We sell science construction kits under our own brand and have them made under contract. We want a solar powered kit of a horse that walks in circles round its trainer, like a small carousel.

1. 100,000 kits a year, in white and blue, for ages 10 and up. The child needs one small cross-head screwdriver, and no wet glue or soldering.
2. The horse walks on its own legs, without wheels. The trainer's base stays put.
3. Sunlight is the only supply: 1.5 V and 0.15 W in full sun. The horse must keep walking in half of full sun and finish a lap within 30 s in full sun.
4. It runs for hours with nothing winding up.
5. The solar panel can be aimed by hand and stays as set.
6. The walk fits in a 350 mm circle. Height is at most 125 mm however the panel is set, and mass at most 50 g.
7. Blocking or forcing a leg must not break the drive.
8. Joints opened to change builds come apart with 50 N or less.
9. Shared pieces also make a winged horse and a chariot, whose own pieces exist:
   - wing roots: two 2 mm pins, 8.2 mm apart, in the horse's back;
   - wing levers: an edge at each flank that rises from 5 to 11 mm off its axis once a turn, then drops;
   - flying stand: takes a 1.8 mm peg, 3.4 mm long, on the panel's support;
   - trainer's base: 2.5 mm holes on the centre line, 14.2 mm behind and 8.4 and 17.8 mm ahead of the base's middle; draught-shaft slots 5.5 x 3.5 mm, 8 mm to either side and 13 mm ahead; a 2.7 mm axle hole at each side.
10. Used dry, on window sills and garden tables, 0 to 50 °C. EN 71-1 and ASTM F963 apply.
11. The maker is a contract toy factory with its own toolroom, presses, moulding, printing and assembly lines, and suppliers for castings, turned and formed metal, sheet, rubber, gears, electronics and packaging.

# The design

**Where the panel rides**

The supply decides most of this toy. A 40 x 32 mm panel gives 1.5 V and 100 mA in full sun, which is the 0.15 W allowed. A small coreless motor, 6 mm across and 12 mm long, runs at 9,000 rpm on 1.2 V and 40 mA. Half sun gives about 50 mA, so that motor fits the panel.

The panel could sit on the base, on the horse or on the trainer. On the base, its wires to a circling horse wind up within a few laps unless I add slip rings. On the horse, it adds about 9 g to an estimated 18 g. I put the walking torque at up to 1.8 N mm at the crank, and half as much weight again takes it to 2.7, while half sun's 50 mA gives about 2.5 there and the horse stalls. So the trainer carries the panel, and the trainer, lead rod, panel, wires and horse all turn together on one peg. Nothing twists.

The peg is 3.6 mm across in a 3.75 mm hole. I estimate its drag at 0.3 N mm. The base stays put because 22 g rests on runners 28.5 mm from the peg: 0.22 N x 0.3 x 28.5 mm = 1.9 N mm of floor friction.

**Walking on 3.5 mm of crank**

A one-piece leg rocked by the crank is the simplest choice. On an 11.5 mm arm, with the hip about 38 mm above the floor, a 7 mm stroke swings the hoof 7 x 38 / 11.5 = 23 mm. But the hoof goes back along the same arc, so it drags forward as far as it pushes. I use a Jansen linkage for each leg, which lifts the hoof on its return. In one turn of the crank the fore hooves step about 10 degrees round the circle: at a 125 mm radius, 22 mm.

Each leg has a rocking upper plate, two white links and a lower leg, driven by a short blue link of 18 mm and a long one of 28.4 mm. Both legs of a side share one crank pin, and the two sides run opposed. The blue links are half lapped at the crank, so the two short ones share one 2.2 mm layer and the two long ones the next. Four separate layers would lengthen each crank pin by 4.7 mm. As built, the horse is 34 mm wide over its caps.

The wing levers need a snail-shaped edge at each flank, so I make that disc the crank as well. The discs press on a 2 mm steel shaft whose two D flats lie in line. They go on only one way, which sets the pins opposed without any marking.

**Turning the corner inside 8.6 mm**

The body is 11 mm wide with 1.2 mm walls, which leaves 8.6 mm inside. Motor and shaft are 16 mm long, so they cannot lie across it. They lie down the neck, and the drive has to turn a right angle. A worm would do it in one step, but at about 40% efficiency it leaves 0.025 x 113 x 0.4 = 1.1 N mm, under what walking needs, and it locks when a child forces a leg. I use a pinion on a crown wheel and two spur stages: 34/8 x 40/9 x 54/9 = 113. With 70% getting through, the crank has 0.025 x 113 x 0.7 = 2.0 N mm at 40 mA, and about 5 N mm blocked in full sun. That last mesh then carries 5.2 / 8.1 = 0.64 N over a 1.4 mm face, which is little for module 0.3.

The crank turns at 9,000 / 113.3 = 79 rpm. At 13 degrees of circle a turn, a lap takes 360 / 13 / 79 = 0.35 min, or 21 s.

**The rod and the aim**

The rod is 2.6 mm thick and reaches 87 mm from the trainer's hand to the horse. If someone lifts the toy by the trainer, the horse hangs 103 mm out: 0.18 N x 103 mm over a section modulus of 1.73 mm³ is 11 MPa. ABS bears that, though the horse sags by about 13 mm. On the floor the hooves carry it and the rod steers it.

The panel's stalk turns in the raised hand on a split peg, 0.12 mm over its bore. A slit fork at the other end snaps on a bar under the tray. The panel's weight asks 0.09 N x 22 mm = 2 N mm of the peg, and I estimate that it holds 7.

**Moulding and press fits**

At 100,000 a year, every hard plastic piece that I don't buy is injection moulded: ABS in white and blue, nylon for three gears and acetal for the output gear. Leg plates and lower legs are split into halves, because the links' eyes lie captive between them and no one-piece tool could draw that slot with its pins. Most outer walls have 1.5 degrees of draft, and the saddle's seat and the leg posts 0.6.

A plain press fit in ABS depends too much on moulding tolerance. My press holes clear the peg by 0.08 mm, and small crush ribs alone grip it, at about 4 N a millimetre of rib. The second hole of most pairs is a short slot, so the pitch need not be exact. To keep the sledge's sides removable, the ribs begin 2.8 mm down: five ribs x 1.7 mm x 4 N = 34 N. The horse pulls off the rod at three ribs x 1.4 mm x 4 N = 17 N.

The crank shaft is cold headed from wire, because an upset collar gives the output gear its stop without turning 3.2 mm bar down to 2 mm. Foam pads are die cut from double-sided tape. I buy the motor, the panel, a keyed two-pin connector, 1 x 8 mm gear pins and 2 x 5 mm tapping screws.

**Wires and order of building**

Two thin leads leave the panel's plug, loop past the trainer and wind three times round the rod. They rise like reins to the jaw, where a 0.9 mm notch between the shells nips them, and run down the neck to the motor.

The factory solders the socket, presses on the pinion and the output gear, and presses the gear pins into the right shell, as a 1 mm pin is hard on a fingertip. The child adds gears, crank, motor, tail and saddle, and closes the left shell. At about 26 N the gear pins may resist more than fingers like, so the two screws draw the shells home. Cams go on next, then the legs as built units, blue links, caps and sleeves. On the trainer's side, the stalk snaps on the tray before the panel is stuck in; the rod and then the stalk go into the hands, and the horse plugs on the rod's tip last. The screws also give access to the gears, once the right cam and legs are off.

**Check against the brief**

- Volume, colours, tools: met. The pads are self-adhesive, and only the two screws need a tool. Whether a child of 10 can press the cams on by hand is still to be tried.
- Walks on legs, base stays put: to be tested. Fore hooves step 10 degrees and hind ones 15, so some always slip.
- Supply: met, 1.5 V and 0.15 W.
- Half sun: to be tested. The 50 mA give about 2.5 N mm against 1.8 for walking, but both are estimates. The panel also turns with the trainer, so a panel aimed at a low sun faces away half a lap later; set level, it sees the same light all round.
- Lap: 21 s by calculation, to be tested.
- Nothing winds up: met, as panel, wires and horse turn together. Wear over hours of running needs an endurance test.
- Aim holds: to be tested.
- Walking circle: met, about 300 mm over the outermost caps.
- Height: met. The hand is at 68 mm and no corner of the tray rises more than 42 mm above it, so 110 mm at most.
- Mass: about 40 g by estimate, to be weighed.
- Forced leg: to be tested. There is no clutch; the gears and motor turn backward, except at the crank's dead centres. There the links and pins take the push, and their strength has to be worked out.
- Joints for changing builds: to be measured on first mouldings. By hand sum the horse comes off at 17 N, a sledge side at 34, and the rod leaves the trainer's hands at five ribs x 2.1 mm x 4 N = 42 N. A crank cam is the tightest, at four ribs x 2.8 mm x 4 N = 45 N. That leaves only 5 N for moulding spread, so its ribs must be shortened if first mouldings pass 50 N. The horse's sleeve grips its post and the rod alike, so it may come off with the rod. If the wings need the body opened, the gear pins hold it with six ribs x 1.1 mm x 4 N = 26 N. Ribs on the dowels would add five ribs x 1.4 mm x 4 N = 28 N and pass 50 N, even before the tail's. The screws hold the shells anyway, so the dowel holes and the left tail half's post hole are plain.
- Other builds: met for the cam edge (about 5.3 to 11.3 mm off its axis), the stand peg (1.8 x 3.4 mm), and the holes and slots, which are drawn at the sizes and places asked. An axle that runs right through and fills its 2.7 mm hole would strike a plain skirt on the base, which ends only 0.9 mm above its centre where the axle needs 1.35 mm. So the skirt has a notch 0.6 mm deep over the axle at each side, which leaves 0.15 mm of air. The wing seats pierce the flanks' walls, where draft would leave a plain 2 mm hole about 1.9 mm across, too tight for a 2 mm pin. So they are 2.08 mm wide and grip by crush ribs, like my other press holes: five ribs x 1.2 mm x 4 N = 24 N at each flank. The output gear turns 1.9 mm inside the left wall, so the pins' fit and reach are still to be tested.
- Heat and toy standards: to be tested. Nothing is sealed, so it stays a dry-weather toy.

design.py (build123d, millimetres) builds the pieces and their assembly, and ends with product, the parts list, where each made piece names the folder of its shop programs. Part 1 of 2:

FILE: design.py
"""Solar horse trainer: a walking horse on four Jansen legs circles a figure that holds its lead rod and a solar panel.

Pieces of the horse are drawn with X toward the tail, Y up and Z toward its left flank;
those of the figure with X toward its back, Y up and Z toward its left.
"""
from functools import cache
from itertools import accumulate
from math import acos, atan2, copysign, cos, degrees, dist, pi, radians, sin, tan

from build123d import *


# Moulding and fits
WALL = 1.2
RIB = 1.0
DRAFT, SEAT_DRAFT = 1.5, 0.6  # degrees
SHUT_OFF = 4  # degrees, where steel shuts on steel
PLAY = 0.15  # on the diameter of a running pivot
GAP = 0.15  # between faces that pass each other
CRUSH, CRUSH_ROOM = 0.14, 0.08  # a press hole lies under its peg across its crush ribs, and over it between them
CRUSH_R, CRUSH_CREST = 0.1, 0.02  # a half round rib with this much off its crest yields at about 12 N a mm: 4 N a mm to push on, and 26 MPa in a stud's wall
FLOAT = 0.25  # the second hole of a pair is this much longer, toward the first
LEAD = 0.3  # lead-in chamfer
ROOT_R = 0.4  # inside corners
PEG_ROOT = 0.15  # radius at the root of a small peg, and chamfer of its hole
EYE_LEAD, STUD_LEAD = 0.2, 0.35  # chamfers of a link's eye, and of the stud or post that it goes over

FACING = -81  # the figure's back, from +x
SWIVEL = -13  # stalk in the raised hand
TILT = 30  # tray in the fork
PITCH = -3.5  # horse on the rod's tip
CRANK = -135  # left crank pin; the right one is opposite
SWIVEL_RANGE, TILT_RANGE = [-118, 66.5], [-119.5, 35.5]  # until the tray meets figure or stalk, each with the other axis as drawn
HITCH_RANGE = [-1, 112]  # the peg turns all round in its sleeve; on a floor, hind hooves and muzzle end the range
STRIDE = 13  # degrees round the figure for one turn of the crank; the hooves slip, as the fore ones step 10 and the hind ones 15
NODS = ((60, 1.5), (150, -0.5))

# Leg linkage: FORE and HIND are the sign of the pivot's X, LEFT and RIGHT that of the flank's Z
FORE, HIND = -1, 1
LEFT, RIGHT = 1, -1
PIVOT = 16  # crank axis to each pivot post
THROW = 3.5
SHORT_LINK, LONG_LINK = 18, 28.4  # blue links
INNER_LINK, OUTER_LINK = 20.5, 21.5  # white links
TOP_ARM, OUTER_ARM = 11.5, 9.4  # upper plate: pivot to stud, and pivot to outer pin, square to each other
KNEE = {FORE: 6.8, HIND: 6.2}  # between the two pins of a lower leg

# Pivots
STUD_D, STUD_PEG = 3.3, 1.5  # studs and posts, and the pegs that go into them
PIN_D, PIN_TIP_D = 2.2, 1.8
PEG_D = 1.5
PEG_LENGTH, PLATE_PEG, SHIN_PEG = 2.5, 2.2, 2.2
CAP_D, CAP_T, CAP_PEG = 4.8, 1.1, 2.4
RING_D = 5.2  # a wall of 0.9 round the stud
EYE_D = 4.1
EYE_CONE, EYE_CONE_SEAT = 0.3, 0.45  # the inner link's top eye rises in a cone on each face, which lies captive in the plate's countersinks
PLUG_D = 2.3  # the pegs that go into a sleeve
PLUG_LENGTH, PLUG_FREE = 2.5, 0.8  # and how far they go in before the ribs grip

# Layers, outward from the horse's middle plane
FLANK = 5.5
NECK = 4.4
JAW = 3.8
LEG_HALF = 2.45
LEG_Z = 8.45
EYE_HALF = 0.95
SHANK_HALF = 1.7
LINK_T = 2.2
LEG_FACE = LEG_Z + LEG_HALF
SHORT_Z = LEG_FACE + GAP + LINK_T / 2
LONG_Z = SHORT_Z + LINK_T + GAP
POST_END = LEG_FACE + GAP
SHORT_END = SHORT_Z + LINK_T / 2 + GAP
LONG_END = LONG_Z + LINK_T / 2 + GAP
SLEEVE_END = 16.5

# Body shell: outlines are (x, y) or (x, y, how far the edge is rounded in)
BODY = [(-49.6, 19, 1.6), (-48.3, 22.5, 1.8), (-46.3, 25.5, 1.8), (-44.9, 28.3, 1.6), (-44, 30.7, 1.6), (-41.5, 32.7, 1.8), (-38, 33.9, 2.2), (-35, 34, 3),
        (-30, 32.6, 4), (-25, 30, 4), (-20, 26, 4), (-15.5, 20.7, 4), (-11, 15.8, 3), (-6.5, 13.2, 2.5), (0, 12, 2.5), (6.5, 12.1, 2.5), (11, 13, 3), (15.5, 13.3, 3),
        (20, 12, 3), (23.7, 8.7, 3), (25.1, 3.5, 2.5), (23.7, -2, 2.5), (20, -5.5, 2.5), (12, -7.3, 3), (4, -9.7, 3), (-5, -11.1, 3), (-13, -9.9, 3), (-19, -7.3, 3),
        (-22.3, -4.3, 3), (-23.9, 1, 3.5), (-25.3, 8, 4), (-28, 14, 5), (-31, 19, 5), (-34, 21.3, 4), (-38, 20.9, 2.5), (-41.5, 19.5, 2), (-44, 17.7, 1.8),
        (-46.5, 16.4, 1.6), (-48.6, 17.1, 1.6)]
WITHERS = [(-30, 2), (-25, 9), (-21, 12.5), (-16, 14.6), (-8, 15.8)]  # the step from shoulder to neck
CHEEK = [(-51, 25), (-47.5, 23.3), (-45, 22.6), (-41, 24), (-37.5, 26.5), (-35.5, 30)]  # the step from face to jaw
EAR = [(-41.7, 30.5, 0.9), (-41.6, 33, 0.9), (-41.3, 35.6, 0.7), (-40.6, 37.4, 0.4), (-39.3, 37.3, 0.4), (-38, 35.2, 0.8), (-37.1, 33, 0.8), (-37.5, 30.3, 0.9), (-39.7, 29.5, 0.9)]
EAR_Z, EAR_T = 1.4, 2.8
BAND_X, BAND_Y, BAND_W, BAND_PROUD = -35.5, 28, 2.4, 0.3  # the bridle's crown band
NOSE_BAND_AT, NOSE_BAND_ANGLE, NOSE_BAND_W = (-44.9, 20.9), 42, 1.3
ROSETTE_Y, ROSETTE_D, BIT_RING_D, ROSETTE_PROUD = 26.3, 3.6, 2.4, 0.5  # the cheek strap runs from the crown band's rosette to the nose band's ring
NOTCH_HALF, NOTCH_Y = 5.7, 8.3  # seat of the saddle
WING_NOTCH_HALF, WING_NOTCH_Y = 2.1, 4.7  # room and seats for the wing roots of the flying build
WING_SEAT_D, WING_SEAT = 2, (4.1, 6.3)
REIN_AT, REIN_W, REIN_HALF = (-43.2, 18.9), 0.9, 1  # the notch under the jaw nips both leads
SCREWS = [(-27, 21), (20.7, 2)]
SCREW_D, SCREW_LENGTH, SCREW_HEAD_D, SCREW_HEAD_T = 2, 5, 3.8, 1.66
SCREW_SEAT, COUNTERBORE_D, SCREW_BOSS_D, PILOT_D, PILOT_END = 2.4, 4.2, 4.2, 1.6, 3.3
DOWELS = [(-41, 27.5), (9.5, -4)]
DOWEL_BOSS_D, DOWEL_POST_D, DOWEL_DEPTH = 3.6, 2.1, 3  # the dowels enter before the gear axles do
BULKHEAD, BULKHEAD_Y = (1.3, 8.4), 11.7

# Tail, drawn about its eye
TAIL = [(0, 2.1, 0.3), (1.9, 0.9, 0.3), (1.7, -2.5, 0.6), (0, -6, 1.2), (-2.8, -8.9, 1.4), (-7, -10, 1.4), (-12, -9.7, 1.4), (-15.5, -7.4, 1), (-18.5, -5.8, 0.6),
        (-20.2, -5, 0.3), (-20.4, -4, 0.3), (-21, -2.9, 0.5), (-23, -2.1, 1), (-26, -1.7, 1.1), (-30, -2.6, 0.7), (-32, -3.1, 0.4), (-32.6, -2.1, 0.4), (-30.5, 0, 0.8),
        (-26, 2.2, 1.3), (-20, 2.9, 1.5), (-15.5, 2.2, 1.5), (-12, 0.5, 1.5), (-9, -1.7, 1.4), (-6, -3.7, 1.2), (-3.5, -3.8, 1), (-2, -2, 0.5), (-1.9, 0.8, 0.3)]
STRANDS = [[(-4, -6.7), (-7.5, -6.9), (-11.3, -4.8), (-14, -1.8)], [(-11.7, -7.3), (-14.5, -5), (-17.5, -2.6)]]
TAIL_HALF, STRAND_W, STRAND_DEPTH = 2.2, 1, 0.4
TAIL_AT, TAIL_ANGLE, TAIL_POST_D = (19.5, 7.5), 134, 2
TAIL_PEG, TAIL_PEG_LENGTH = (-20, 0), 1.1
TAIL_NOTCH = (-0.5, -4.5, 5.6, 5)  # middle, width and length

# Saddle, drawn across the horse
SADDLE_TOP, SADDLE_R, SKIRT = 12.3, 2.5, NOTCH_Y + 0.1
LOOP_X, LOOP_T, LOOP_W, LOOP_TOP = -2, 2.6, 7.4, 18
LOOP_EYE = (3, 3.2)
TONGUE_W, TONGUE_H, TONGUE_Y, TONGUE_OUT = 2, 1.4, 9.6, 1.3

# Snail cam, its nose up
CAM = [(3.2, 10.1), (2.2, 11.1), (0, 11.2), (-4, 10.4), (-7.3, 8.2), (-9.4, 4.8), (-10, 1), (-9.3, -3), (-7, -6), (-3.5, -7.8), (0.5, -7.9), (4, -6.5), (6.2, -3.7),
       (6.7, -0.5), (5.9, 2), (3.8, 3.7), (2.8, 5.6), (2.9, 8)]
CAM_BACK, CAM_FACE = 7.3, 10.2
CAM_HUB_D = 4

# Leg pieces: plates about their pivot with the stud on X, lower legs and links about their first pin with the second on X
PLATE = {FORE: [(-2.8, 0, 0.2), (-2, -2, 0.2), (0.3, -2.8, 0.2), (2.4, -1.5, 0.2), (3.3, 0.5, 0.3), (4.8, 1.2, 0.5), (7.3, 0, 0.6), (9.8, -1.6, 0.4), (12, -2.1, 0.3),
                (13.6, -0.3, 0.4), (12.7, 3.7, 1), (10.3, 7.5, 1.2), (6.8, 10.3, 1.2), (2.5, 11.6, 0.9), (-0.8, 11.5, 0.4), (-2.2, 9.7, 0.3), (-1.8, 6.2, 0.5), (-2.2, 2.7, 0.3)],
         HIND: [(-2.8, 0, 0.2), (-1.9, 2.1, 0.2), (0.5, 2.8, 0.2), (3, 2, 0.4), (6, 1.3, 0.6), (9.3, 1.7, 0.4), (12, 2.1, 0.3), (13.6, 0.2, 0.4), (12.9, -4.3, 1.1),
                (10.5, -8.3, 1.3), (7, -11.3, 1.1), (4, -12.7, 0.5), (2.6, -12.3, 0.3), (1.7, -11.5, 0.3), (-0.6, -11.5, 0.3), (-2.1, -9.7, 0.3), (-1.5, -7.6, 0.3),
                (-0.4, -5.5, 0.4), (-0.8, -3.6, 0.4), (-2.1, -2, 0.2)]}
PLATE_RIM = {FORE: [(9.3, -4), (9.6, 2), (10.6, 4.2), (8.6, 7.2), (5.8, 9), (3.2, 9.6), (3.2, 14)],
             HIND: [(9.3, 4), (9.6, -2), (10.8, -4.6), (8.8, -7.9), (6, -10), (3.2, -10.3), (3.2, -15)]}  # inner edge of the rim on which the halves meet
SHIN = {FORE: [(-2.1, 0, 0.3), (-1.1, -1.8, 0.3), (0.8, -2, 0.3), (3.6, -1.3, 0.5), (6.4, -2.1, 0.4), (8.5, -1.4, 0.4), (8.9, 0.6, 0.4), (7.7, 2.1, 0.5), (6.8, 3.7, 0.7),
               (5.1, 10, 0.8), (3.3, 16.3, 0.7), (2.6, 17.6, 0.6), (0.9, 17.6, 0.6), (0, 16.4, 0.7), (-0.3, 9, 0.8), (-0.7, 3.7, 0.6), (-1.5, 1.7, 0.3)],
        HIND: [(-2.3, -0.3, 0.3), (-1.5, 1.8, 0.3), (0.3, 2.3, 0.3), (3.2, 1.6, 0.5), (5.9, 2.2, 0.25), (7.9, 1.6, 0.25), (8.4, -0.6, 0.25), (7.1, -2.3, 0.4), (5.8, -3.8, 0.7),
               (3.8, -10, 0.8), (2.2, -15, 0.7), (1.4, -16.3, 0.6), (-0.4, -16.4, 0.6), (-1.3, -15.2, 0.7), (-1.7, -9, 0.8), (-1.9, -3, 0.6)]}
KNEE_ROOM = 3  # depth of the slot for the links' eyes
INNER_SHANK = {FORE: [(0, 1.5), (2, 2.6), (5, 3), (8, 2.7), (13, 3), (18, 2), (20.5, 1), (20.5, -0.8), (18, -0.8), (14, 0.3), (10, 0.6), (7.5, 0.2), (5.7, -0.9), (3, -1), (0.5, -0.5)],
               HIND: [(-1.4, -0.6), (0.3, -2.8), (3.5, -4.3), (7.5, -5.6), (11.5, -5.8), (15, -4.3), (17.3, -2.6), (20, -1.4), (20.6, 0), (18.5, 0), (15, -1), (12.7, -1.2),
                      (10.7, -2.4), (8, -2.6), (5, -1.6), (2.8, -0.2), (0.6, 0.7)]}
OUTER_SHANK = {FORE: [(0, 0.8), (4, 1.2), (11, 0.7), (18, 0.7), (21.3, 0.8), (21.5, -1), (18, -1.7), (11, -2.3), (4, -2), (0.2, -1.3)],
               HIND: [(0, -1), (2, -2), (5, -2.9), (8.7, -5), (12, -3.7), (14, -1.1), (16, -0.4), (19.3, -1.4), (21.5, -1), (21.5, 0.8), (17.8, 1.5), (15, 2.2), (12.4, 0.3),
                      (9.5, -1.4), (6.6, -0.5), (4.5, 1.5), (2, 1.7), (0, 1)]}
RELIEF = 4.2  # radius round each eye within which a white link is thin
SHORT_BOW, SHORT_W, SHORT_LAP = 1.9, 2.4, 3.4  # blue links: rise of the arc, width, and radius of the half lap at the crank
LONG_BOW, LONG_W, LONG_LAP = 4.4, 3.4, 11.5
LAP_FACE = -0.05

# Gear train, 113 to 1
MODULE = 0.3
PRESSURE_ANGLE = 20
SHIFT = 0.4  # plus on the pinions, minus on the wheels
PINION_ADDENDUM, DEDENDUM = 0.95, 1.45  # in modules
BACKLASH, CROWN_BACKLASH = 0.09, 0.06  # come off the wheels' teeth
MESH_IN = 0.06  # the axles stand closer than standard, as the teeth push their bearings' play open: the contact ratio is then 1.3
MOTOR_TEETH, CROWN_TEETH, PINION_TEETH, MIDDLE_TEETH, OUTPUT_TEETH = 8, 34, 9, 40, 54
MIDDLE_ANGLE, CROWN_ANGLE, MOTOR_ANGLE = 197, 119, 121  # each axle seen from the one before
AXLE_D, AXLE_LENGTH, AXLE_PLAY, AXLE_BOSS_D = 1, 8, 0.08, 2.8
AXLE_CRUSH = 0.08  # a ground pin needs less of the ribs than a moulded peg
CROWN_FOOT, MIDDLE_FOOT, AXLE_ROOM = -4.6, -3.7, 0.3  # floors of the right shell's seats, on which the axles stand, and room over them in the left shell
CROWN_Z = (-2.75, -2.6, -1.8, 1.5)  # thrust hub, back, face, end of the pinion
CROWN_BOSSES = {RIGHT: -2.77, LEFT: 1.7}  # the teeth push the crown onto the right one, so its depth of mesh is set from there
CROWN_RIM, CROWN_TIP = (4.8, 5.4), -0.97
MIDDLE_Z = (-0.65, -0.5, 0.5, 2.75)  # thrust hub, back, face, end of the pinion
MIDDLE_BOSSES = {RIGHT: -0.75, LEFT: 2.85}
SCAR_ROOM = 0.6  # chamfer of the right one's seat, in which the scar of the gear's sprue turns freely
OUTPUT_Z = (0.7, 1, 2.4, 2.7)  # hub, back, face, hub
OUTPUT_HUB_D, OUTPUT_BORE = 4.3, 1.9
SHAFT_D, SHAFT_PLAY, SHAFT_HALF, SHAFT_CHAMFER = 2, 0.1, 8.9, 0.6
SHAFT_FLAT, SHAFT_COLLAR_D = 0.5, 3.2  # the flats lie this far from the axis; the output gear stops on the collar
SHAFT_SHOULDER = FLANK + GAP
BEARING_Z, BEARING_D = 3.1, 4.2
MOTOR_D, MOTOR_L, MOTOR_SHAFT_D, MOTOR_SHAFT_OUT, MOTOR_NOSE_D = 6, 12, 0.8, 4, 2.2
MOTOR_FROM_CROWN, BRUSH_CAP = 7, 0.4  # the brush cap lies inside the can's rim
PINION_Z, PINION_BORE = (0.8, MOTOR_SHAFT_OUT, 4.6), 0.77  # back, floor of the bore and end, from the motor's face; the bore is 0.03 under the shaft, as on stock pinions
PINION_END_D = 1.7
CRADLE_RIB, CRADLE_BORE = (2.6, 8.2), MOTOR_D - 0.08
CRADLE_SLOT = (1.4, 7.5, 2)  # width, length and offset of the slots beside the motor

# Figure, about the peg under its rear foot
FIGURE = [(-21.6, -1.5), (-18, -3.5), (-14.2, -1.8), (-11.3, 5), (-9.2, 9.5), (-5.7, 14.3), (-1, 18.2), (3.5, 20.3), (7.5, 22.6), (9.3, 26.5), (8.3, 32), (6.2, 37.3), (5.8, 40.4),
          (8.5, 43), (12, 46), (14.2, 51), (14.6, 56), (13.6, 60.7), (11, 62.9), (8.4, 61), (9.4, 57), (9.9, 53), (9, 49.8), (6, 47.8), (0, 45), (-7.5, 42.1), (-12, 40.9),
          (-17, 41.1), (-20.5, 42.3), (-22.8, 40.3), (-21.3, 37.7), (-17, 36), (-11, 35.1), (-7, 36.1), (-3.6, 37.3), (-1.7, 35.5), (-0.9, 30.5), (-1.7, 26.7), (-5, 23.4),
          (-10, 17.5), (-15, 10.7), (-18.7, 5.2), (-20.8, 1.5)]
REAR_LEG = [(-2.3, -1.5), (2, -3.5), (6.5, -1.5), (6, 1.5), (4.4, 5), (2.3, 10), (1.3, 14), (2, 17.5), (3.5, 21), (0.5, 22), (-3.3, 18.5), (-5.3, 14), (-4, 10.8), (-2.3, 7), (-2.1, 3)]
FIGURE_HALF, REAR_LEG_HALF, FIGURE_RIM, WEB_HALF = 2.7, 2.4, 1.1, 0.8
HEAD_AT, HEAD_D = (-3.3, 51.6), 19.8
FORE_HAND, HIGH_HAND, HAND_D = (-21, 40.8), (10, 60.5), 6.6
FORE_HAND_PEG, HIGH_HAND_PEG, HIGH_HAND_BACK = 4.2, 2.6, 3.6
SWIVEL_D, SWIVEL_BOSS_D = 4, 5.7  # plain bore for the stalk in the back of the raised hand
FOOT_PEG_D, FOOT_PEG_LENGTH, FOOT_PEG_ROOT = 3.6, 4.2, 0.3

# Rod, about the knob at the forward hand
ROD_D, ROD_Z, ROD_BEND = 2.6, 4.3, 6.5
ROD_REACH, ROD_DROP = 87, 10.8
ROD_LINE = [(0, -0.4), (-4, -1.6), (-12, -2.7), (-22, -4.1), (-33, -6.1), (-45, -8.4), (-58, -10.2), (-72, -10.8), (1 - ROD_REACH, -ROD_DROP)]
KNOB_D, TOP_KNOB_D, KNOB_TOP = 4.8, 3.3, 1.5
COLLAR_D, COLLAR_T = 4, 2
ROD_PEG_LENGTH = 2.4

# Stalk, tray and panel
STALK_Z, STALK_LENGTH, STALK_T, STALK_W = -6.2, 17, 4.2, 2.8
STALK_BLOCK, STALK_SOCKET = (5.2, 4.6), 2.4
SHANK_Y, FLUTE_W, FLUTE_DEPTH = (2.6, 11.8), 1, 0.4  # the shank is thinner than block and fork, and fluted on both faces
STALK_PEG_LENGTH, STALK_PEG_BAND, STALK_PEG_FLATS = 3.5, 1.2, 2.8  # a split peg, whose prongs bear on a band at their tips
STALK_PEG_GRIP, STALK_SLIT_W, STALK_SLIT_IN = 0.12, 0.8, 0.5  # the band is this much over its bore and holds about 7 N mm, against 2 of the panel's weight
STALK_TIP = (1.8, 3.4)  # peg for the flying stand
BAR_D, FORK_D, FORK_BORE, FORK_MOUTH, FORK_TIP = 2.6, 4.8, 2.45, 2.2, 2.2
FORK_SLIT = (7.2, STALK_SLIT_W)  # lengthens the fork's arms, so that they spring over the bar
TRAY_L, TRAY_W, TRAY_R, TRAY_EDGE = 43.5, 35, 2, 0.3
TRAY_BOTTOM, TRAY_TOP = 2.5, 6.4
TRAY_FLOOR = TRAY_BOTTOM + WALL
BAR_WINDOW, LUG_L, LUG_W = (4.6, 8.5), 18, 4
TRAY_SLOT, TRAY_SLOT_X = (24, 6.3), -14.7
POCKET_X, POCKET_W, POCKET_Y, POCKET_BOTTOM = 16.2, 6.5, (-4, 2.7), -1.6  # houses the socket
PAD, PAD_CORNER, PAD_Y, PAD_T, PAD_SEAT = (20, 5.5), 1, 11.3, 1, 0.2  # each pad lies on a raised field
LEDGE, LEDGE_Y = (2, 1), 10.5  # two ribs under the panel's free end
PANEL_L, PANEL_W, PANEL_T = 40, 32, 2.7
PANEL_ROOM = 0.6  # in the recess, for a board that is cut 0.2 large
PANEL_Z = TRAY_FLOOR + PAD_SEAT + PAD_T
PANEL_LINES, PANEL_LINE_PITCH = 15, 1.8
SOCKET, SOCKET_Y = (6, 6, 3.7), -1.2  # JST ZH S2B-ZR-SM4A-TF: 2 ways at 1.5 mm, side entry, surface mount
SOCKET_TAIL, SOCKET_TAB, SOCKET_TAB_AT = (0.5, 0.6, 0.3), (0.7, 1.5, 0.3), (2.8, -1.05)  # solder tails behind the housing, and an anchor tab at each side
TAIL_PAD, TAB_PAD = (0.7, 3), (1.4, 1.9)  # JST's lands, drawn out from under the housing for the iron
PLUG, PLUG_FLANGE, PLUG_GRIP = (3.6, 5.5, 2.6), (4.5, 0.8, 3.4), 0.04  # JST ZHR-2
PLUG_IN, PLUG_WAY, PIN_PITCH = 4, 18, 1.5

# Sledge
BASE_SIDE, BASE_R, DECK, BASE_DEPTH, BASE_WALL = 45.5, 2, 7.5, 3.4, 1.3
BASE_HOLES, BASE_HOLE_D = (-14.2, 8.4, 17.8), 2.5  # for the other builds
BASE_SLOT, BASE_SLOT_AT = (5.5, 3.5), (8, 13)  # for the draught shafts of the chariot build
SIDE_PEG_D, SIDE_PEG_LENGTH, SIDE_PEG_Y, SIDE_PEG_PITCH, SIDE_PEG_Z = 2.4, 4.8, 14.3, 28, 5.9
SIDE_PEG_FREE = 2.8  # the ribs grip only the pegs' tips, so that a side goes on and off with about 35 N
SIDE = [(-14.6, 7), (-13.8, 11), (-11, 13), (-8.2, 13.5), (-7.5, 15), (-7.8, 18), (-6.5, 20.7), (-3, 21.7), (1, 21.3), (3.8, 21.8), (6.3, 25.3), (9.3, 28.8), (12.7, 30),
        (16.3, 28.3), (18.6, 24), (19.1, 19), (17.8, 13.8), (14.8, 10.5), (10.5, 9.4), (7.4, 10), (6.4, 11.5), (7.6, 13.3), (8.5, 15.2), (7.3, 16.8), (4.6, 16.3), (2.3, 13.8),
        (1.8, 10.3), (3.3, 7.2), (7, 5.2), (11.5, 5.4), (15.5, 8), (19, 9.9), (21.3, 9), (23, 6.2), (25.5, 4.4), (28.5, 4.8), (31, 5.3), (32.7, 3.3), (34.3, 0.6), (37, -0.4),
        (41.5, 0.2), (44, -1.1), (42.6, -3.3), (38.5, -5.2), (33, -5.9), (28, -4.7), (23, -2.2), (18, -0.7), (15.8, -0.9), (16, -1.9), (17.3, -2.7), (16.5, -3.8), (13, -4.6),
        (10, -5.5), (7.7, -4.7), (6, -2.9), (3.7, -2.5), (1.5, -4), (-1.5, -5.6), (-4, -5.9), (-9, -4.2), (-12.5, 0)]
SIDE_FIELD = [*SIDE[:48], (14.5, -0.9), (11, -1.5), *SIDE[55:]]  # the sunk field leaves out the axle's eye and its barb
CURLS = [[(-8.4, 12.3), (-6, 12), (-3.3, 10.6), (-0.5, 7.5), (0.1, 4.3), (-1.6, 1.9), (-4.8, 1.6), (-8, 3.3), (-9.2, 6.2), (-7.6, 7.9), (-5.2, 6.8)],
         [(25, 3.4), (22.9, 3.6), (21.8, 2.2), (23.2, 0.3), (25.6, -1.6), (27.6, -3.3)]]
SIDE_HALF, SIDE_RIM, SIDE_WEB_HALF, CURL_W = 1.8, 1.3, 0.8, 1.5
SIDE_SOCKET_D, SIDE_SOCKET_END = 4.5, 5.8
AXLE_HOLE_AT, AXLE_HOLE_D = (9.7, -2.7), 2.7

# The two leads: a loop round the figure, three turns on the rod, and a rein into the jaw
LEAD_D = 0.9
LEAD_LOOP = [(27, 64.5, 5), (26, 56.5, 5.2), (21.2, 48.4, 6), (15.5, 40, 7), (5, 31.7, 7.5), (-9.5, 35, 8), (-16, 41, 7.7), (-21.5, 43.6, 6.1)]  # about the figure
LEAD_SPREAD = [(0.6, 0, 0), (0.6, -0.2, 0), (0.5, -0.4, 0), (0.4, -0.6, 0), (0, -1.9, 0), (-0.5, -0.6, 0), (-0.4, -0.4, 0.1), (0, -0.4, 0.4)]  # from the middle of the pair to the brown one
LEAD_TURNS, LEAD_START, LEAD_APART = (5.5, 12.5, 20, 27.5, 34.5, 41, 47.5, 54, 60, 65.5, 70.5, 75.5, 80.5), 110, 19  # along the rod at each quarter turn, and degrees
LEAD_REIN = [(-13.4, -1.4, 19.8), (-16.6, -7, 19), (-23.7, -12, 19), (-32, -13.7, 18.8), (-41, -10.5, 14.5), (-45, -1.4, 6), (-44.2, 8.2, 1.5)]  # about the horse
LEAD_INSIDE = [(-40, 23.3), (-34, 24.8), (-27.5, 25.2), (-23.9, 22.6)]

UP = (Align.CENTER, Align.CENTER, Align.MIN)
DOWN = (Align.CENTER, Align.CENTER, Align.MAX)


def step(point, length, angle):
    return point[0] + length * cos(radians(angle)), point[1] + length * sin(radians(angle))


def aim(start, end):
    return degrees(atan2(end[1] - start[1], end[0] - start[0]))


def meet(a, from_a, b, from_b, hand):
    """The pin that lies at these distances from a and b, on the left (1) or right (-1) of the line between them."""
    span = dist(a, b)
    return step(a, from_a, aim(a, b) + hand * degrees(acos((from_a**2 + span**2 - from_b**2) / (2 * from_a * span))))


def leg_pins(side, end, crank=CRANK):
    """Where the six pins of one leg lie."""
    pivot, throw = (end * PIVOT, 0), step((0, 0), side * THROW, crank)
    top = meet(pivot, TOP_ARM, throw, SHORT_LINK, -end)
    knee = meet(pivot, INNER_LINK, throw, LONG_LINK, end)
    outer = step(pivot, OUTER_ARM, aim(pivot, top) - end * 90)
    hock = meet(knee, KNEE[end], outer, OUTER_LINK, -end)
    return {"pivot": pivot, "throw": throw, "top": top, "knee": knee, "outer": outer, "hock": hock}


MIDDLE_AT = step((0, 0), MODULE * (PINION_TEETH + OUTPUT_TEETH) / 2 - MESH_IN, MIDDLE_ANGLE)
CROWN_AT = step(MIDDLE_AT, MODULE * (PINION_TEETH + MIDDLE_TEETH) / 2 - MESH_IN, CROWN_ANGLE)
AXLES = [(CROWN_AT, CROWN_BOSSES, CROWN_FOOT), (MIDDLE_AT, MIDDLE_BOSSES, MIDDLE_FOOT)]
MOTOR_PLANE = Plane(step(CROWN_AT, MOTOR_FROM_CROWN, MOTOR_ANGLE), x_dir=(0, 0, 1), z_dir=step((0, 0), -1, MOTOR_ANGLE))
CRADLE = Pos(*step(CROWN_AT, MOTOR_FROM_CROWN + MOTOR_L / 2, MOTOR_ANGLE)) * Rot(0, 0, MOTOR_ANGLE)
ROD_PATH = Spline(*ROD_LINE, tangents=[(-1, -0.35), (-1, 0)])
TAIL_PLACE = Pos(*TAIL_AT) * Rot(0, 0, TAIL_ANGLE)


def headings(spots):
    """The way that a smooth closed curve runs at each of its points."""
    chords = [b - a for a, b in zip(spots, spots[1:] + spots[:1])]
    return [(a / a.length**2 + b / b.length**2).normalized() for a, b in zip(chords[-1:] + chords[:-1], chords)]


def contour(points, inset=0.0, z=0.0):
    """A smooth closed face through the points at height z, drawn in by inset (one size, or one for each point)."""
    spots = [Vector(p[0], p[1], z) for p in points]
    normal = Vector(0, 0, sum(a.cross(b).Z for a, b in zip(spots, spots[1:] + spots[:1]))).normalized()
    insets = inset if isinstance(inset, list) else [inset] * len(spots)
    moved = [spot + normal.cross(way) * size for spot, way, size in zip(spots, headings(spots), insets)]
    ring, ways = moved + moved[:1], headings(moved) * 2
    run = [0, *accumulate((b - a).length for a, b in zip(spots, spots[1:] + spots[:1]))]
    pace = [(q - p).length / (b - a) for p, q, a, b in zip(ring, ring[1:], run, run[1:])]
    joints = [*range(0, len(spots) - 1, 4), len(spots)]
    return Face(Wire([Edge.make_spline(ring[a:b + 1], [ways[a] * pace[a], ways[b] * pace[b - 1]], parameters=run[a:b + 1], scale=False)
                      for a, b in zip(joints, joints[1:])]))


def pillow(points, height, edge=0.5, base=0.0, inset=0.0, soften=1.0):
    """Sections of a moulded pad: its wall leaves the base with draft and rounds in to a flat top."""
    last, sections = radians(75), []
    for k in range(6):
        rise, share = height * sin(last * k / 5) / sin(last), (1 - cos(last * k / 5)) / (1 - cos(last))
        insets = [inset + abs(rise) * tan(radians(DRAFT)) + share * soften * (p[2] if len(p) > 2 else edge) for p in points]
        sections.append(contour(points, insets, base + rise))
    return sections


def stroke(line, width, z=0.0):
    """A band of even width with round ends along a curved line."""
    ways = [aim(a, b) for a, b in zip(line[:1] + line[:-1], line[1:] + line[-1:])]
    left, right = ([step(p, width / 2, way + side) for p, way in zip(line, ways)] for side in (90, -90))
    tip, root = ([step(p, width / 2, way + k) for k in (45, 0, -45)] for p, way in ((line[-1], ways[-1]), (line[0], ways[0] + 180)))
    return contour(left + tip + right[::-1] + root, z=z)


def zone(curve, corners, z):
    """A face bounded by one curve and by straight lines through the corners."""
    spots = [Vector(*p, z) for p in curve]
    return Face(Wire([Edge.make_spline(spots), *Wire.make_polygon([spots[-1], *(Vector(*p, z) for p in corners), spots[0]], close=False).edges()]))


class Peg(BasePartObject):
    """A round peg on z = 0 with a lead-in at its tip, and a radius at its root if one is given; a negative length points down."""

    def __init__(self, diameter, length, lead=LEAD, root=0.0, mode=Mode.ADD):
        radius, way = diameter / 2, 1 if length > 0 else -1
        with BuildPart() as peg:
            with BuildSketch(Plane.XZ):
                with BuildLine():
                    Polyline((radius, way * root), (radius, length - way * lead), (radius - lead, length), (0, length), (0, 0), (radius + root, 0))
                    if root:
                        TangentArc((radius, way * root), (radius + root, 0), tangent=(0, -way))
                make_face()
            revolve(axis=Axis.Z)
        super().__init__(peg.part, mode=mode)


class LeadIn(BasePartObject):
    """The 45 degree chamfer at a hole's mouth on z = 0, which runs on through any ribs; the hole goes up, or down if the size is negative."""

    def __init__(self, diameter, size, mode=Mode.SUBTRACT):
        with BuildPart() as cone:
            mouth, depth = diameter / 2 + abs(size), abs(size) + CRUSH
            with BuildSketch(Plane.XZ):
                Polygon((0, 0), (mouth, 0), (mouth - depth, copysign(depth, size)), (0, copysign(depth, size)), align=None)
            revolve(axis=Axis.Z)
        super().__init__(cone.part, mode=mode)


class Boss(BasePartObject):
    """A round boss with draft, of this diameter at its tip and growing toward its root."""

    def __init__(self, diameter, tip, root, draft=DRAFT, mode=Mode.ADD):
        with BuildPart() as boss:
            with BuildSketch(Plane.XY.offset(tip)):
                Circle(diameter / 2)
            with BuildSketch(Plane.XY.offset(root)):
                Circle(diameter / 2 + abs(root - tip) * tan(radians(draft)))
            loft(ruled=True)
        super().__init__(boss.part, mode=mode)


class Block(BasePartObject):
    """A rectangular block with draft, of this size at its root and narrowing toward its tip."""

    def __init__(self, length, width, root, tip, draft=DRAFT, corner=0.0, mode=Mode.ADD):
        with BuildPart() as block:
            for z, less in ((root, 0), (tip, abs(tip - root) * tan(radians(draft)))):
                with BuildSketch(Plane.XY.offset(z)):
                    if corner:
                        RectangleRounded(length - 2 * less, width - 2 * less, corner - less)
                    else:
                        Rectangle(length - 2 * less, width - 2 * less)
            loft(ruled=True)
        super().__init__(block.part, mode=mode)


class RibbedHole(BasePartObject):
    """A press hole from z = 0: its bore clears the peg, and three crush ribs alone grip it. A negative depth goes down.

    The ribs begin so far from the mouth as is left free, and lead is the mouth's chamfer.
    The second hole of a pair is a slot with two ribs, in which the peg floats along the given angle.
    """

    def __init__(self, peg, depth, along=None, free=0.0, lead=0.0, crush=CRUSH, mode=Mode.SUBTRACT):
        bore, ribs = peg + CRUSH_ROOM, (3, 0) if along is None else (2, along + 90)
        with BuildPart() as hole:
            with BuildSketch():
                if along is None:
                    Circle(bore / 2)
                else:
                    SlotOverall(bore + FLOAT, bore, rotation=along)
            extrude(amount=depth)
            with BuildSketch(Plane.XY.offset(copysign(free, depth))):
                with PolarLocations((peg - crush) / 2 + CRUSH_R - CRUSH_CREST, *ribs):
                    Circle(CRUSH_R)
                Circle((peg - crush) / 2, mode=Mode.SUBTRACT)
            extrude(amount=depth, mode=Mode.SUBTRACT)
            if lead:
                LeadIn(bore, copysign(lead, depth), mode=Mode.ADD)
        super().__init__(hole.part, mode=mode)


def mirrored(part):
    with BuildPart() as other:
        add(part)
        mirror(about=Plane.XY, mode=Mode.REPLACE)
    return other.part


# ---------------------------------------------------------------- horse body


@cache
def body_form(inset=0.0):
    """Half of the horse, above z = 0: its skin, or with an inset the room behind a wall of that thickness."""
    with BuildPart() as form:
        loft(pillow(BODY, FLANK - inset, inset=inset, soften=1 - inset * 0.4))
        extrude(zone([(x + inset * 0.5, y - inset) for x, y in WITHERS], [(-8, 45), (-60, 45), (-60, 2)], NECK - inset), amount=3, dir=(0, 0, 1), mode=Mode.SUBTRACT)
        extrude(zone([(x, y + inset) for x, y in CHEEK], [(BAND_X + inset, 30), (BAND_X + inset, 12), (-51, 12)], JAW - inset), amount=3, dir=(0, 0, 1), mode=Mode.SUBTRACT)
    return form.part


@cache
def body_skin():
    with BuildPart() as straps:
        with Locations((BAND_X, BAND_Y)):
            Block(BAND_W, 20, 0, NECK + BAND_PROUD)
        with Locations(Pos(*NOSE_BAND_AT) * Rot(0, 0, NOSE_BAND_ANGLE)):
            Block(NOSE_BAND_W, 10, 0, JAW + BAND_PROUD)
        rosette = (BAND_X, ROSETTE_Y)
        cheek = aim(NOSE_BAND_AT, rosette)
        with Locations(Pos(*step(NOSE_BAND_AT, dist(NOSE_BAND_AT, rosette) / 2, cheek)) * Rot(0, 0, cheek)):
            Block(dist(NOSE_BAND_AT, rosette), NOSE_BAND_W, 0, JAW + BAND_PROUD)
        for at, diameter, level in ((rosette, ROSETTE_D, NECK), (NOSE_BAND_AT, BIT_RING_D, JAW)):
            with Locations(at):
                Boss(diameter, level + ROSETTE_PROUD, 0)
    with BuildPart() as band:
        loft(pillow(BODY, FLANK + BAND_PROUD, inset=-BAND_PROUD))
        add(straps.part, mode=Mode.INTERSECT)
    with BuildPart() as skin:
        add(body_form())
        add(band.part)
        loft(pillow(EAR, EAR_T, base=EAR_Z))
    return skin.part


def rim_notches():
    """The ways through the rim for the tail's root and the wires."""
    with BuildPart() as notches:
        with Locations(TAIL_PLACE * Pos(*TAIL_NOTCH[:2])):
            Block(*TAIL_NOTCH[2:], -0.1, TAIL_HALF + 0.1, SHUT_OFF)
        with Locations(REIN_AT):
            Block(REIN_W, 5, -0.1, REIN_HALF, SHUT_OFF)
    return notches.part


def body_room(side):
    """The hollow of one shell, less the bosses and ribs that stand in it"""
    with BuildPart() as room:
        add(body_form(WALL))
        for at, tips, _ in AXLES:
            with Locations(at):
                Boss(AXLE_BOSS_D, abs(tips[side]), FLANK, mode=Mode.SUBTRACT)
        Boss(BEARING_D, BEARING_Z, FLANK, mode=Mode.SUBTRACT)
        with Locations(*SCREWS):
            if side == LEFT:
                Boss(SCREW_BOSS_D, 0, FLANK, mode=Mode.SUBTRACT)
            else:
                Boss(COUNTERBORE_D + 2 * RIB, SCREW_SEAT - RIB, FLANK, mode=Mode.SUBTRACT)
        with Locations(*DOWELS):
            Boss(DOWEL_POST_D if side == LEFT else DOWEL_BOSS_D, 0, FLANK, mode=Mode.SUBTRACT)
        with Locations(TAIL_AT):
            Boss(DOWEL_BOSS_D, TAIL_HALF, FLANK, mode=Mode.SUBTRACT)
        with Locations(*[(end * (NOTCH_HALF + RIB / 2), BULKHEAD_Y) for end in (FORE, HIND)]):  # bulkheads for the saddle's tongues
            Block(*BULKHEAD, FLANK, 0, 1, mode=Mode.SUBTRACT)
        with Locations(*[CRADLE * Pos(end * (MOTOR_L / 2 - 0.3), 0) for end in (-1, 1)]):  # cradle and end stops of the motor
            Block(*CRADLE_RIB, FLANK, 0, 1, mode=Mode.SUBTRACT)
    return room.part


def body_shell(side):
    """A shell with its flank toward +Z."""
    with BuildPart() as shell:
        add(body_skin())
        add(body_room(side), mode=Mode.SUBTRACT)
        add(rim_notches(), mode=Mode.SUBTRACT)
        with BuildSketch():  # seat of the saddle, and the wing roots' notch
            with Locations((0, NOTCH_Y)):
                Rectangle(2 * NOTCH_HALF, 8, align=(Align.CENTER, Align.MIN))
            with Locations((0, WING_NOTCH_Y)):
                Rectangle(2 * WING_NOTCH_HALF, 8, align=(Align.CENTER, Align.MIN))
        extrude(amount=FLANK + 1, taper=SEAT_DRAFT, mode=Mode.SUBTRACT)
        for end, along in ((FORE, None), (HIND, 0)):  # seats for the wing roots' pins, through the flank's wall
            with Locations((end * WING_SEAT[0], WING_SEAT[1], FLANK)):
                RibbedHole(WING_SEAT_D, -2 * WALL, along)
        with Locations((0, TONGUE_Y)):
            Box(2 * (NOTCH_HALF + TONGUE_OUT + GAP), TONGUE_H + 0.1, TONGUE_W + 0.1, mode=Mode.SUBTRACT)
        with Locations(CRADLE):
            Cylinder(CRADLE_BORE / 2, MOTOR_L + 0.1, rotation=(0, 90, 0), mode=Mode.SUBTRACT)  # the two cradles pinch the can
            Cylinder(MOTOR_D / 2 - RIB, MOTOR_L + 2.4, rotation=(0, 90, 0), mode=Mode.SUBTRACT)
        for end, lead_in in ((FORE, EYE_LEAD), (HIND, STUD_LEAD)):  # pivot posts on their thrust collars
            with BuildPart() as post:
                with Locations((end * PIVOT, 0, FLANK)):
                    Cylinder(CAP_D / 2, LEG_Z - LEG_HALF - GAP - FLANK, align=UP)
                    Boss(STUD_D - 0.05, POST_END - FLANK, 0, SEAT_DRAFT)
                chamfer(post.edges().sort_by(Axis.Z)[-1], lead_in)
        with Locations((FORE * PIVOT, 0, POST_END)):
            Peg(PLUG_D, PLUG_LENGTH)
        with Locations((HIND * PIVOT, 0, POST_END)):
            RibbedHole(STUD_PEG, -CAP_PEG - 0.5, lead=PEG_ROOT)
        Cylinder((SHAFT_D + SHAFT_PLAY) / 2, FLANK, align=UP, mode=Mode.SUBTRACT)
        with Locations((0, 0, BEARING_Z)):
            LeadIn(SHAFT_D + SHAFT_PLAY, LEAD)
        for at, tips, foot in AXLES:
            floor = foot + AXLE_LENGTH + AXLE_ROOM if side == LEFT else foot
            with Locations((*at, abs(tips[side]))):
                RibbedHole(AXLE_D, abs(floor - tips[side]), lead=SCAR_ROOM if (at, side) == (MIDDLE_AT, RIGHT) else LEAD, crush=AXLE_CRUSH)
        with Locations((*TAIL_AT, TAIL_HALF)):
            Peg(TAIL_POST_D, GAP - TAIL_HALF)
        if side == LEFT:
            with Locations(*DOWELS):
                Peg(PEG_D, -PEG_LENGTH)
            with Locations(*SCREWS):
                Boss(SCREW_BOSS_D - 0.1, RIB - SCREW_SEAT, 0)
                Boss(PILOT_D - 0.05, PILOT_END, -SCREW_SEAT, SEAT_DRAFT, mode=Mode.SUBTRACT)
        else:
            with BuildSketch():  # the dowels only locate, as the screws hold the shells
                with Locations(DOWELS[0]):
                    SlotOverall(PEG_D + CRUSH_ROOM + FLOAT, PEG_D + CRUSH_ROOM, rotation=aim(*DOWELS))
                with Locations(DOWELS[1]):
                    Circle((PEG_D + CRUSH_ROOM) / 2)
            extrude(amount=DOWEL_DEPTH, mode=Mode.SUBTRACT)
            with Locations(*SCREWS):
                Boss(COUNTERBORE_D, SCREW_SEAT, FLANK + 1, mode=Mode.SUBTRACT)
                Cylinder((SCREW_D + PLAY) / 2, FLANK, align=UP, mode=Mode.SUBTRACT)
            with BuildSketch(Plane.XY.offset(1)):
                with Locations(*[CRADLE * Pos(0, way * CRADLE_SLOT[2]) for way in (-1, 1)]):
                    SlotOverall(CRADLE_SLOT[1], CRADLE_SLOT[0])
            extrude(amount=FLANK, mode=Mode.SUBTRACT)
    return shell.part


def make_left_body():
    return body_shell(LEFT)


def make_right_body():
    return mirrored(body_shell(RIGHT))


def tail_half(side):
    with BuildPart() as tail:
        loft(pillow(TAIL, TAIL_HALF))
        for strand in STRANDS:
            extrude(stroke(strand, STRAND_W, TAIL_HALF - STRAND_DEPTH), amount=1, dir=(0, 0, 1), mode=Mode.SUBTRACT)
        if side == LEFT:  # slips off its post when the body is opened
            Cylinder((TAIL_POST_D + CRUSH_ROOM) / 2, 2 * TAIL_HALF, mode=Mode.SUBTRACT)
        else:
            RibbedHole(TAIL_POST_D, TAIL_HALF)
        with Locations(TAIL_PEG):
            if side == LEFT:
                Peg(PEG_D, -TAIL_PEG_LENGTH)
            else:
                RibbedHole(PEG_D, TAIL_PEG_LENGTH + PLAY)
    return tail.part


def make_left_tail():
    return tail_half(LEFT)


def make_right_tail():
    return mirrored(tail_half(RIGHT))


def make_saddle():
    """Drawn with Z along the horse's back, from the middle of its loop."""
    ends = (-NOTCH_HALF + GAP - LOOP_X, NOTCH_HALF - GAP - LOOP_X)
    with BuildPart() as saddle:
        for end in ends:
            with Locations((0, SADDLE_TOP - FLANK)):
                Block(2 * FLANK, 2 * FLANK, 0, end, SEAT_DRAFT, SADDLE_R)
                Block(2 * (FLANK - WALL - 0.1), 2 * (FLANK - WALL - 0.1), 0, end, -SEAT_DRAFT, SADDLE_R - WALL, mode=Mode.SUBTRACT)
            with Locations((0, SKIRT - FLANK)):
                Block(4 * FLANK, 2 * FLANK, 0, end, -SEAT_DRAFT, mode=Mode.SUBTRACT)
            with Locations((0, TONGUE_Y + 0.6)):  # the keel runs out in a tongue at each end
                Block(TONGUE_W, TONGUE_H + 1.2, 0, end, SEAT_DRAFT)
            with Locations((0, TONGUE_Y + 0.05, end)):
                Box(TONGUE_W - 0.2, TONGUE_H - 0.1, TONGUE_OUT, align=UP if end > 0 else DOWN)
        with BuildSketch() as loop:
            with Locations((0, SADDLE_TOP - 0.9)):
                Rectangle(LOOP_W, LOOP_TOP - SADDLE_TOP + 0.9, align=(Align.CENTER, Align.MIN))
            fillet(loop.vertices().group_by(Axis.Y)[-1], 1.2)
            with Locations((0, (SADDLE_TOP + LOOP_TOP) / 2 - 0.3)):
                RectangleRounded(*LOOP_EYE, 1, mode=Mode.SUBTRACT)
        extrude(amount=LOOP_T / 2, both=True)
        fillet([e for e in saddle.edges() if abs(abs(e.center().Z) - LOOP_T / 2) < 0.01 and e.center().Y > SADDLE_TOP + 0.5], 0.3)
    return saddle.part


# ---------------------------------------------------------------- legs


def cam_disc(side):
    """The snail cam that lifts a wing in the flying build; here it is the crank. Both have one outline, and opposite pins."""
    with BuildPart() as cam:
        loft(pillow(CAM, CAM_FACE - CAM_BACK, 0.6, CAM_BACK))
        extrude(contour(CAM[1:], WALL + 0.1, CAM_BACK), amount=CAM_FACE - CAM_BACK - WALL, dir=(0, 0, 1), mode=Mode.SUBTRACT)
        Boss(CAM_HUB_D, SHAFT_SHOULDER, CAM_FACE - 0.5)
        with BuildSketch(Plane.XY.offset(SHAFT_SHOULDER)):  # a D socket, its flat toward the nose, with two crush ribs on the flat and two opposite
            Circle((SHAFT_D + CRUSH_ROOM) / 2)
            with PolarLocations((SHAFT_D - CRUSH) / 2 + CRUSH_R - CRUSH_CREST, 2, 210, 240):
                Circle(CRUSH_R, mode=Mode.SUBTRACT)
            Circle((SHAFT_D - CRUSH) / 2)
            with Locations((0, SHAFT_FLAT + CRUSH_ROOM / 2)):
                Rectangle(2 * SHAFT_D, SHAFT_D, align=(Align.CENTER, Align.MIN), mode=Mode.SUBTRACT)
            with Locations(*[(way * SHAFT_D / 4, SHAFT_FLAT - CRUSH / 2 + CRUSH_R) for way in (-1, 1)]):
                Circle(CRUSH_R, mode=Mode.SUBTRACT)
        extrude(amount=SHAFT_HALF + GAP - SHAFT_SHOULDER, mode=Mode.SUBTRACT)
        with Locations((0, -side * THROW, CAM_FACE)):
            Cylinder(CAP_D / 2, LEG_FACE - CAM_FACE, align=UP)
            Peg(STUD_D, LONG_END - CAM_FACE, STUD_LEAD)
        with Locations((0, -side * THROW, LONG_END)):
            RibbedHole(STUD_PEG, 2 * (CAM_FACE - LONG_END), lead=PEG_ROOT)
    return cam.part


def make_left_crank_cam():
    return cam_disc(LEFT)


def make_right_crank_cam():
    return mirrored(cam_disc(RIGHT))


def plate_half(end, face):
    """Half of a left shoulder or haunch: the outer one (face 1) has the stud, the inner one (face -1) the pin and peg."""
    slot, outer_pin = EYE_HALF + GAP, (0, -end * OUTER_ARM)
    with BuildPart() as plate:
        loft(pillow(PLATE[end], face * LEG_HALF))
        extrude(zone(PLATE_RIM[end][1:-1], [PLATE_RIM[end][-1], (-5, PLATE_RIM[end][-1][1]), (-5, PLATE_RIM[end][0][1]), PLATE_RIM[end][0]], -slot),
                amount=2 * slot, dir=(0, 0, 1), mode=Mode.SUBTRACT)
        Cylinder((STUD_D + PLAY) / 2, 2 * LEG_HALF, mode=Mode.SUBTRACT)
        with Locations((0, 0, face * slot)):
            LeadIn(STUD_D + PLAY, face * EYE_CONE_SEAT)
        if face > 0:
            with Locations((TOP_ARM, 0, LEG_HALF)):
                Peg(STUD_D, SHORT_END - LEG_FACE, STUD_LEAD)
            with Locations((TOP_ARM, 0)):
                RibbedHole(STUD_PEG, SHORT_END - LEG_Z, lead=PEG_ROOT)
            with Locations((TOP_ARM, 0, SHORT_END - LEG_Z)):
                LeadIn(STUD_PEG + CRUSH_ROOM, -PEG_ROOT)
            with Locations(outer_pin):
                RibbedHole(PIN_TIP_D, LEG_HALF, aim(outer_pin, (TOP_ARM, 0)))
        else:
            with Locations((0, 0, -LEG_HALF)):
                LeadIn(STUD_D + PLAY, LEAD)
            with Locations((TOP_ARM, 0)):
                Peg(STUD_PEG, PLATE_PEG, root=PEG_ROOT)
            with Locations(outer_pin):
                Cylinder(PIN_D / 2, 2 * slot)
            with Locations((*outer_pin, slot)):
                Peg(PIN_TIP_D, LEG_HALF - slot)
    return plate.part

def shin_half(end, face):
    """Half of a left lower leg: the outer one (face 1) has the stud, the inner one (face -1) both pins."""
    slot = EYE_HALF + GAP
    with BuildPart() as shin:
        loft(pillow(SHIN[end], face * LEG_HALF))
        with Locations((KNEE[end] / 2, 0)):
            Box(3 * KNEE[end], 2 * KNEE_ROOM, 2 * slot, mode=Mode.SUBTRACT)
        if face > 0:
            with Locations((0, 0, LEG_HALF)):
                Peg(STUD_D, LONG_END - LEG_FACE, STUD_LEAD)
            with Locations((0, 0, slot)):
                RibbedHole(STUD_PEG, LONG_END - LEG_Z - slot, lead=PEG_ROOT)
            with Locations((0, 0, LONG_END - LEG_Z)):
                LeadIn(STUD_PEG + CRUSH_ROOM, -PEG_ROOT)
            with Locations((KNEE[end], 0)):
                RibbedHole(PIN_TIP_D, LEG_HALF, 0)
        else:
            with Locations((0, 0), (KNEE[end], 0)):
                Cylinder(PIN_D / 2, 2 * slot)
            with Locations((0, 0, slot)):
                Peg(STUD_PEG, SHIN_PEG, root=PEG_ROOT)
            with Locations((KNEE[end], 0, slot)):
                Peg(PIN_TIP_D, LEG_HALF - slot)
    return shin.part


def make_left_outer_shoulder():
    return plate_half(FORE, 1)


def make_left_inner_shoulder():
    return plate_half(FORE, -1)


def make_right_outer_shoulder():
    return mirrored(plate_half(FORE, 1))


def make_right_inner_shoulder():
    return mirrored(plate_half(FORE, -1))


def make_left_outer_haunch():
    return plate_half(HIND, 1)


def make_left_inner_haunch():
    return plate_half(HIND, -1)


def make_right_outer_haunch():
    return mirrored(plate_half(HIND, 1))


def make_right_inner_haunch():
    return mirrored(plate_half(HIND, -1))


def make_left_outer_foreleg():
    return shin_half(FORE, 1)


def make_left_inner_foreleg():
    return shin_half(FORE, -1)


def make_right_outer_foreleg():
    return mirrored(shin_half(FORE, 1))


def make_right_inner_foreleg():
    return mirrored(shin_half(FORE, -1))


def make_left_outer_hindleg():
    return shin_half(HIND, 1)


def make_left_inner_hindleg():
    return shin_half(HIND, -1)


def make_right_outer_hindleg():
    return mirrored(shin_half(HIND, 1))


def make_right_inner_hindleg():
    return mirrored(shin_half(HIND, -1))


def white_link(shank, length, top_eye, top_pin, cone=0.0):
    """A link shaped like a leg's muscle, thinned at both eyes to lie between the halves."""
    with BuildPart() as link:
        loft(pillow(shank, SHANK_HALF, 0.55))
        with Locations((0, 0, EYE_HALF), (length, 0, EYE_HALF)):
            Cylinder(RELIEF, SHANK_HALF, align=UP, mode=Mode.SUBTRACT)
        for x, eye, pin, rise in ((0, top_eye, top_pin, cone), (length, EYE_D, PIN_D, 0)):
            with Locations((x, 0)):
                Cylinder(eye / 2, EYE_HALF, align=UP)
            with Locations((x, 0, EYE_HALF)):
                if rise:
                    foot = (pin + PLAY) / 2 + EYE_CONE_SEAT
                    Cone(foot, foot - rise, rise, align=UP)
                else:
                    LeadIn(pin + PLAY, -EYE_LEAD)
                Cylinder((pin + PLAY) / 2, 2 * SHANK_HALF, mode=Mode.SUBTRACT)
        mirror(about=Plane.XY)
    return link.part


def make_fore_inner_link():
    return white_link(INNER_SHANK[FORE], INNER_LINK, RING_D, STUD_D, EYE_CONE)


def make_hind_inner_link():
    return white_link(INNER_SHANK[HIND], INNER_LINK, RING_D, STUD_D, EYE_CONE)


def make_fore_outer_link():
    return white_link(OUTER_SHANK[FORE], OUTER_LINK, EYE_D, PIN_D)


def make_hind_outer_link():
    return white_link(OUTER_SHANK[HIND], OUTER_LINK, EYE_D, PIN_D)


def blue_link(length, bow, width, lap, sleeve=0):
    """A bowed link, half lapped at the crank so that two share one layer; sleeve lengthens its far eye along Z."""
    with BuildPart() as link:
        with BuildSketch():
            with BuildLine(mode=Mode.PRIVATE) as middle:
                ThreePointArc((0, 0), (length / 2, -bow), (length, 0))
            SlotArc(middle.edge(), width)
        extrude(amount=LINK_T / 2, both=True)
        fillet(link.edges().filter_by(Axis.Z, reverse=True), 0.3)
        with Locations((0, 0), (length, 0)):
            Cylinder(RING_D / 2, LINK_T)
        if sleeve:
            with Locations((length, 0)):
                Cylinder(RING_D / 2, abs(sleeve), align=UP if sleeve > 0 else DOWN)
        with Locations((0, 0, LAP_FACE)):
            Cylinder(lap, LINK_T, align=UP, mode=Mode.SUBTRACT)
        with Locations((0, 0), (length, 0)):
            Cylinder((STUD_D + PLAY) / 2, 4 * LINK_T, mode=Mode.SUBTRACT)
        chamfer(link.edges().filter_by(GeomType.CIRCLE).filter_by(lambda e: abs(e.radius - (STUD_D + PLAY) / 2) < 0.001), EYE_LEAD)
    return link.part


def make_short_link():
    return blue_link(SHORT_LINK, SHORT_BOW, SHORT_W, SHORT_LAP)


def make_upper_long_link():
    return blue_link(LONG_LINK, LONG_BOW, LONG_W, LONG_LAP, LONG_Z - POST_END)


def make_lower_long_link():
    return blue_link(LONG_LINK, LONG_BOW, LONG_W, LONG_LAP, POST_END - LONG_Z)


def make_cap():
    with BuildPart() as cap:
        Cylinder(CAP_D / 2, CAP_T, align=UP)
        fillet(cap.edges().sort_by(Axis.Z)[-1], 0.45)
        Peg(STUD_PEG, -CAP_PEG, root=PEG_ROOT)
    return cap.part


def make_sleeve():
    half = (SLEEVE_END - POST_END) / 2
    with BuildPart() as sleeve:
        Boss(CAP_D - 0.15, half, 0)
        chamfer(sleeve.edges().sort_by(Axis.Z)[-1], 0.15)
        with Locations((0, 0, half)):
            RibbedHole(PLUG_D, -half, free=PLUG_FREE)
        mirror(about=Plane.XY)
    return sleeve.part


# ---------------------------------------------------------------- drive


def half_tooth(teeth, shift, radius):
    """Half the angle that an involute tooth takes up at this radius, in degrees."""
    alpha, pitch = radians(PRESSURE_ANGLE), MODULE * teeth / 2
    local = acos(min(pitch * cos(alpha) / radius, 1))
    thickness = MODULE * (pi / 2 + 2 * shift * tan(alpha)) - (BACKLASH if shift < 0 else 0)
    return degrees(thickness / (2 * pitch) + tan(alpha) - alpha - tan(local) + local)


def gear_face(teeth, shift, z):
    """An involute spur gear with one tooth on +X; under the base circle the flanks are radial."""
    pitch = MODULE * teeth / 2
    tip, root = pitch + MODULE * (shift + (PINION_ADDENDUM if shift > 0 else 1)), pitch + MODULE * (shift - DEDENDUM)
    base = pitch * cos(radians(PRESSURE_ANGLE))
    radii = (base, (base + tip) / 2, tip)
    edges = []
    for k in range(teeth):
        at = lambda radius, flank, tooth=k: Vector(*step((0, 0), radius, 360 * tooth / teeth + flank * half_tooth(teeth, shift, radius)), z)
        edges += [Edge.make_line(at(root, -1), at(base, -1)), Edge.make_three_point_arc(*(at(r, -1) for r in radii)), Edge.make_line(at(tip, -1), at(tip, 1)),
                  Edge.make_three_point_arc(*(at(r, 1) for r in radii[::-1])), Edge.make_line(at(base, 1), at(root, 1)), Edge.make_line(at(root, 1), at(root, -1, k + 1))]
    return Face(Wire(edges))


def crown_tooth(radius):
    """The section of a crown tooth on +X: the rack that rolls with the motor's pinion at this radius."""
    rolling = radius * MOTOR_TEETH / CROWN_TEETH
    slope = tan(acos(MODULE * MOTOR_TEETH / 2 * cos(radians(PRESSURE_ANGLE)) / rolling))
    half = rolling * radians(180 / MOTOR_TEETH - half_tooth(MOTOR_TEETH, SHIFT, rolling)) - CROWN_BACKLASH / 2
    levels = [(z, half - slope * (z + rolling)) for z in (CROWN_TIP, CROWN_Z[2] + 0.2)]
    levels.append((CROWN_Z[2] - 0.1, levels[-1][1]))
    return Face(Wire.make_polygon([(radius, way * w, z) for way in (1, -1) for z, w in levels[::way]]))


def make_motor_pinion():
    """Its blind bore stops on the shaft's end, clear of the motor's nose."""
    back, floor, end = PINION_Z
    with BuildPart() as pinion:
        extrude(gear_face(MOTOR_TEETH, SHIFT, back), amount=floor - back, dir=(0, 0, 1))
        with Locations((0, 0, floor)):
            Cylinder(PINION_END_D / 2, end - floor, align=UP)
        Cylinder(PINION_BORE / 2, floor, align=UP, mode=Mode.SUBTRACT)
        with Locations((0, 0, back)):
            LeadIn(PINION_BORE, PEG_ROOT)
    return pinion.part


def make_crown_gear():
    hub, back, face, end = CROWN_Z
    with BuildPart() as tooth:
        loft([crown_tooth(radius) for radius in CROWN_RIM], ruled=True)
    with BuildPart() as gear:
        with Locations((0, 0, back)):
            Cylinder(CROWN_RIM[1] + 0.1, face - back, align=UP)
            Cylinder(AXLE_BOSS_D / 2, back - hub, align=DOWN)
        with PolarLocations(0, CROWN_TEETH):
            add(tooth.part)
        extrude(gear_face(PINION_TEETH, SHIFT, face), amount=end - face, dir=(0, 0, 1))
        Cylinder((AXLE_D + AXLE_PLAY) / 2, AXLE_LENGTH, mode=Mode.SUBTRACT)
    return gear.part


def make_middle_gear():
    hub, back, face, end = MIDDLE_Z
    with BuildPart() as gear:
        extrude(gear_face(MIDDLE_TEETH, -SHIFT, back), amount=face - back, dir=(0, 0, 1))
        extrude(gear_face(PINION_TEETH, SHIFT, face), amount=end - face, dir=(0, 0, 1))
        with Locations((0, 0, back)):
            Cylinder(AXLE_BOSS_D / 2, back - hub, align=DOWN)
        Cylinder((AXLE_D + AXLE_PLAY) / 2, AXLE_LENGTH, mode=Mode.SUBTRACT)
    return gear.part
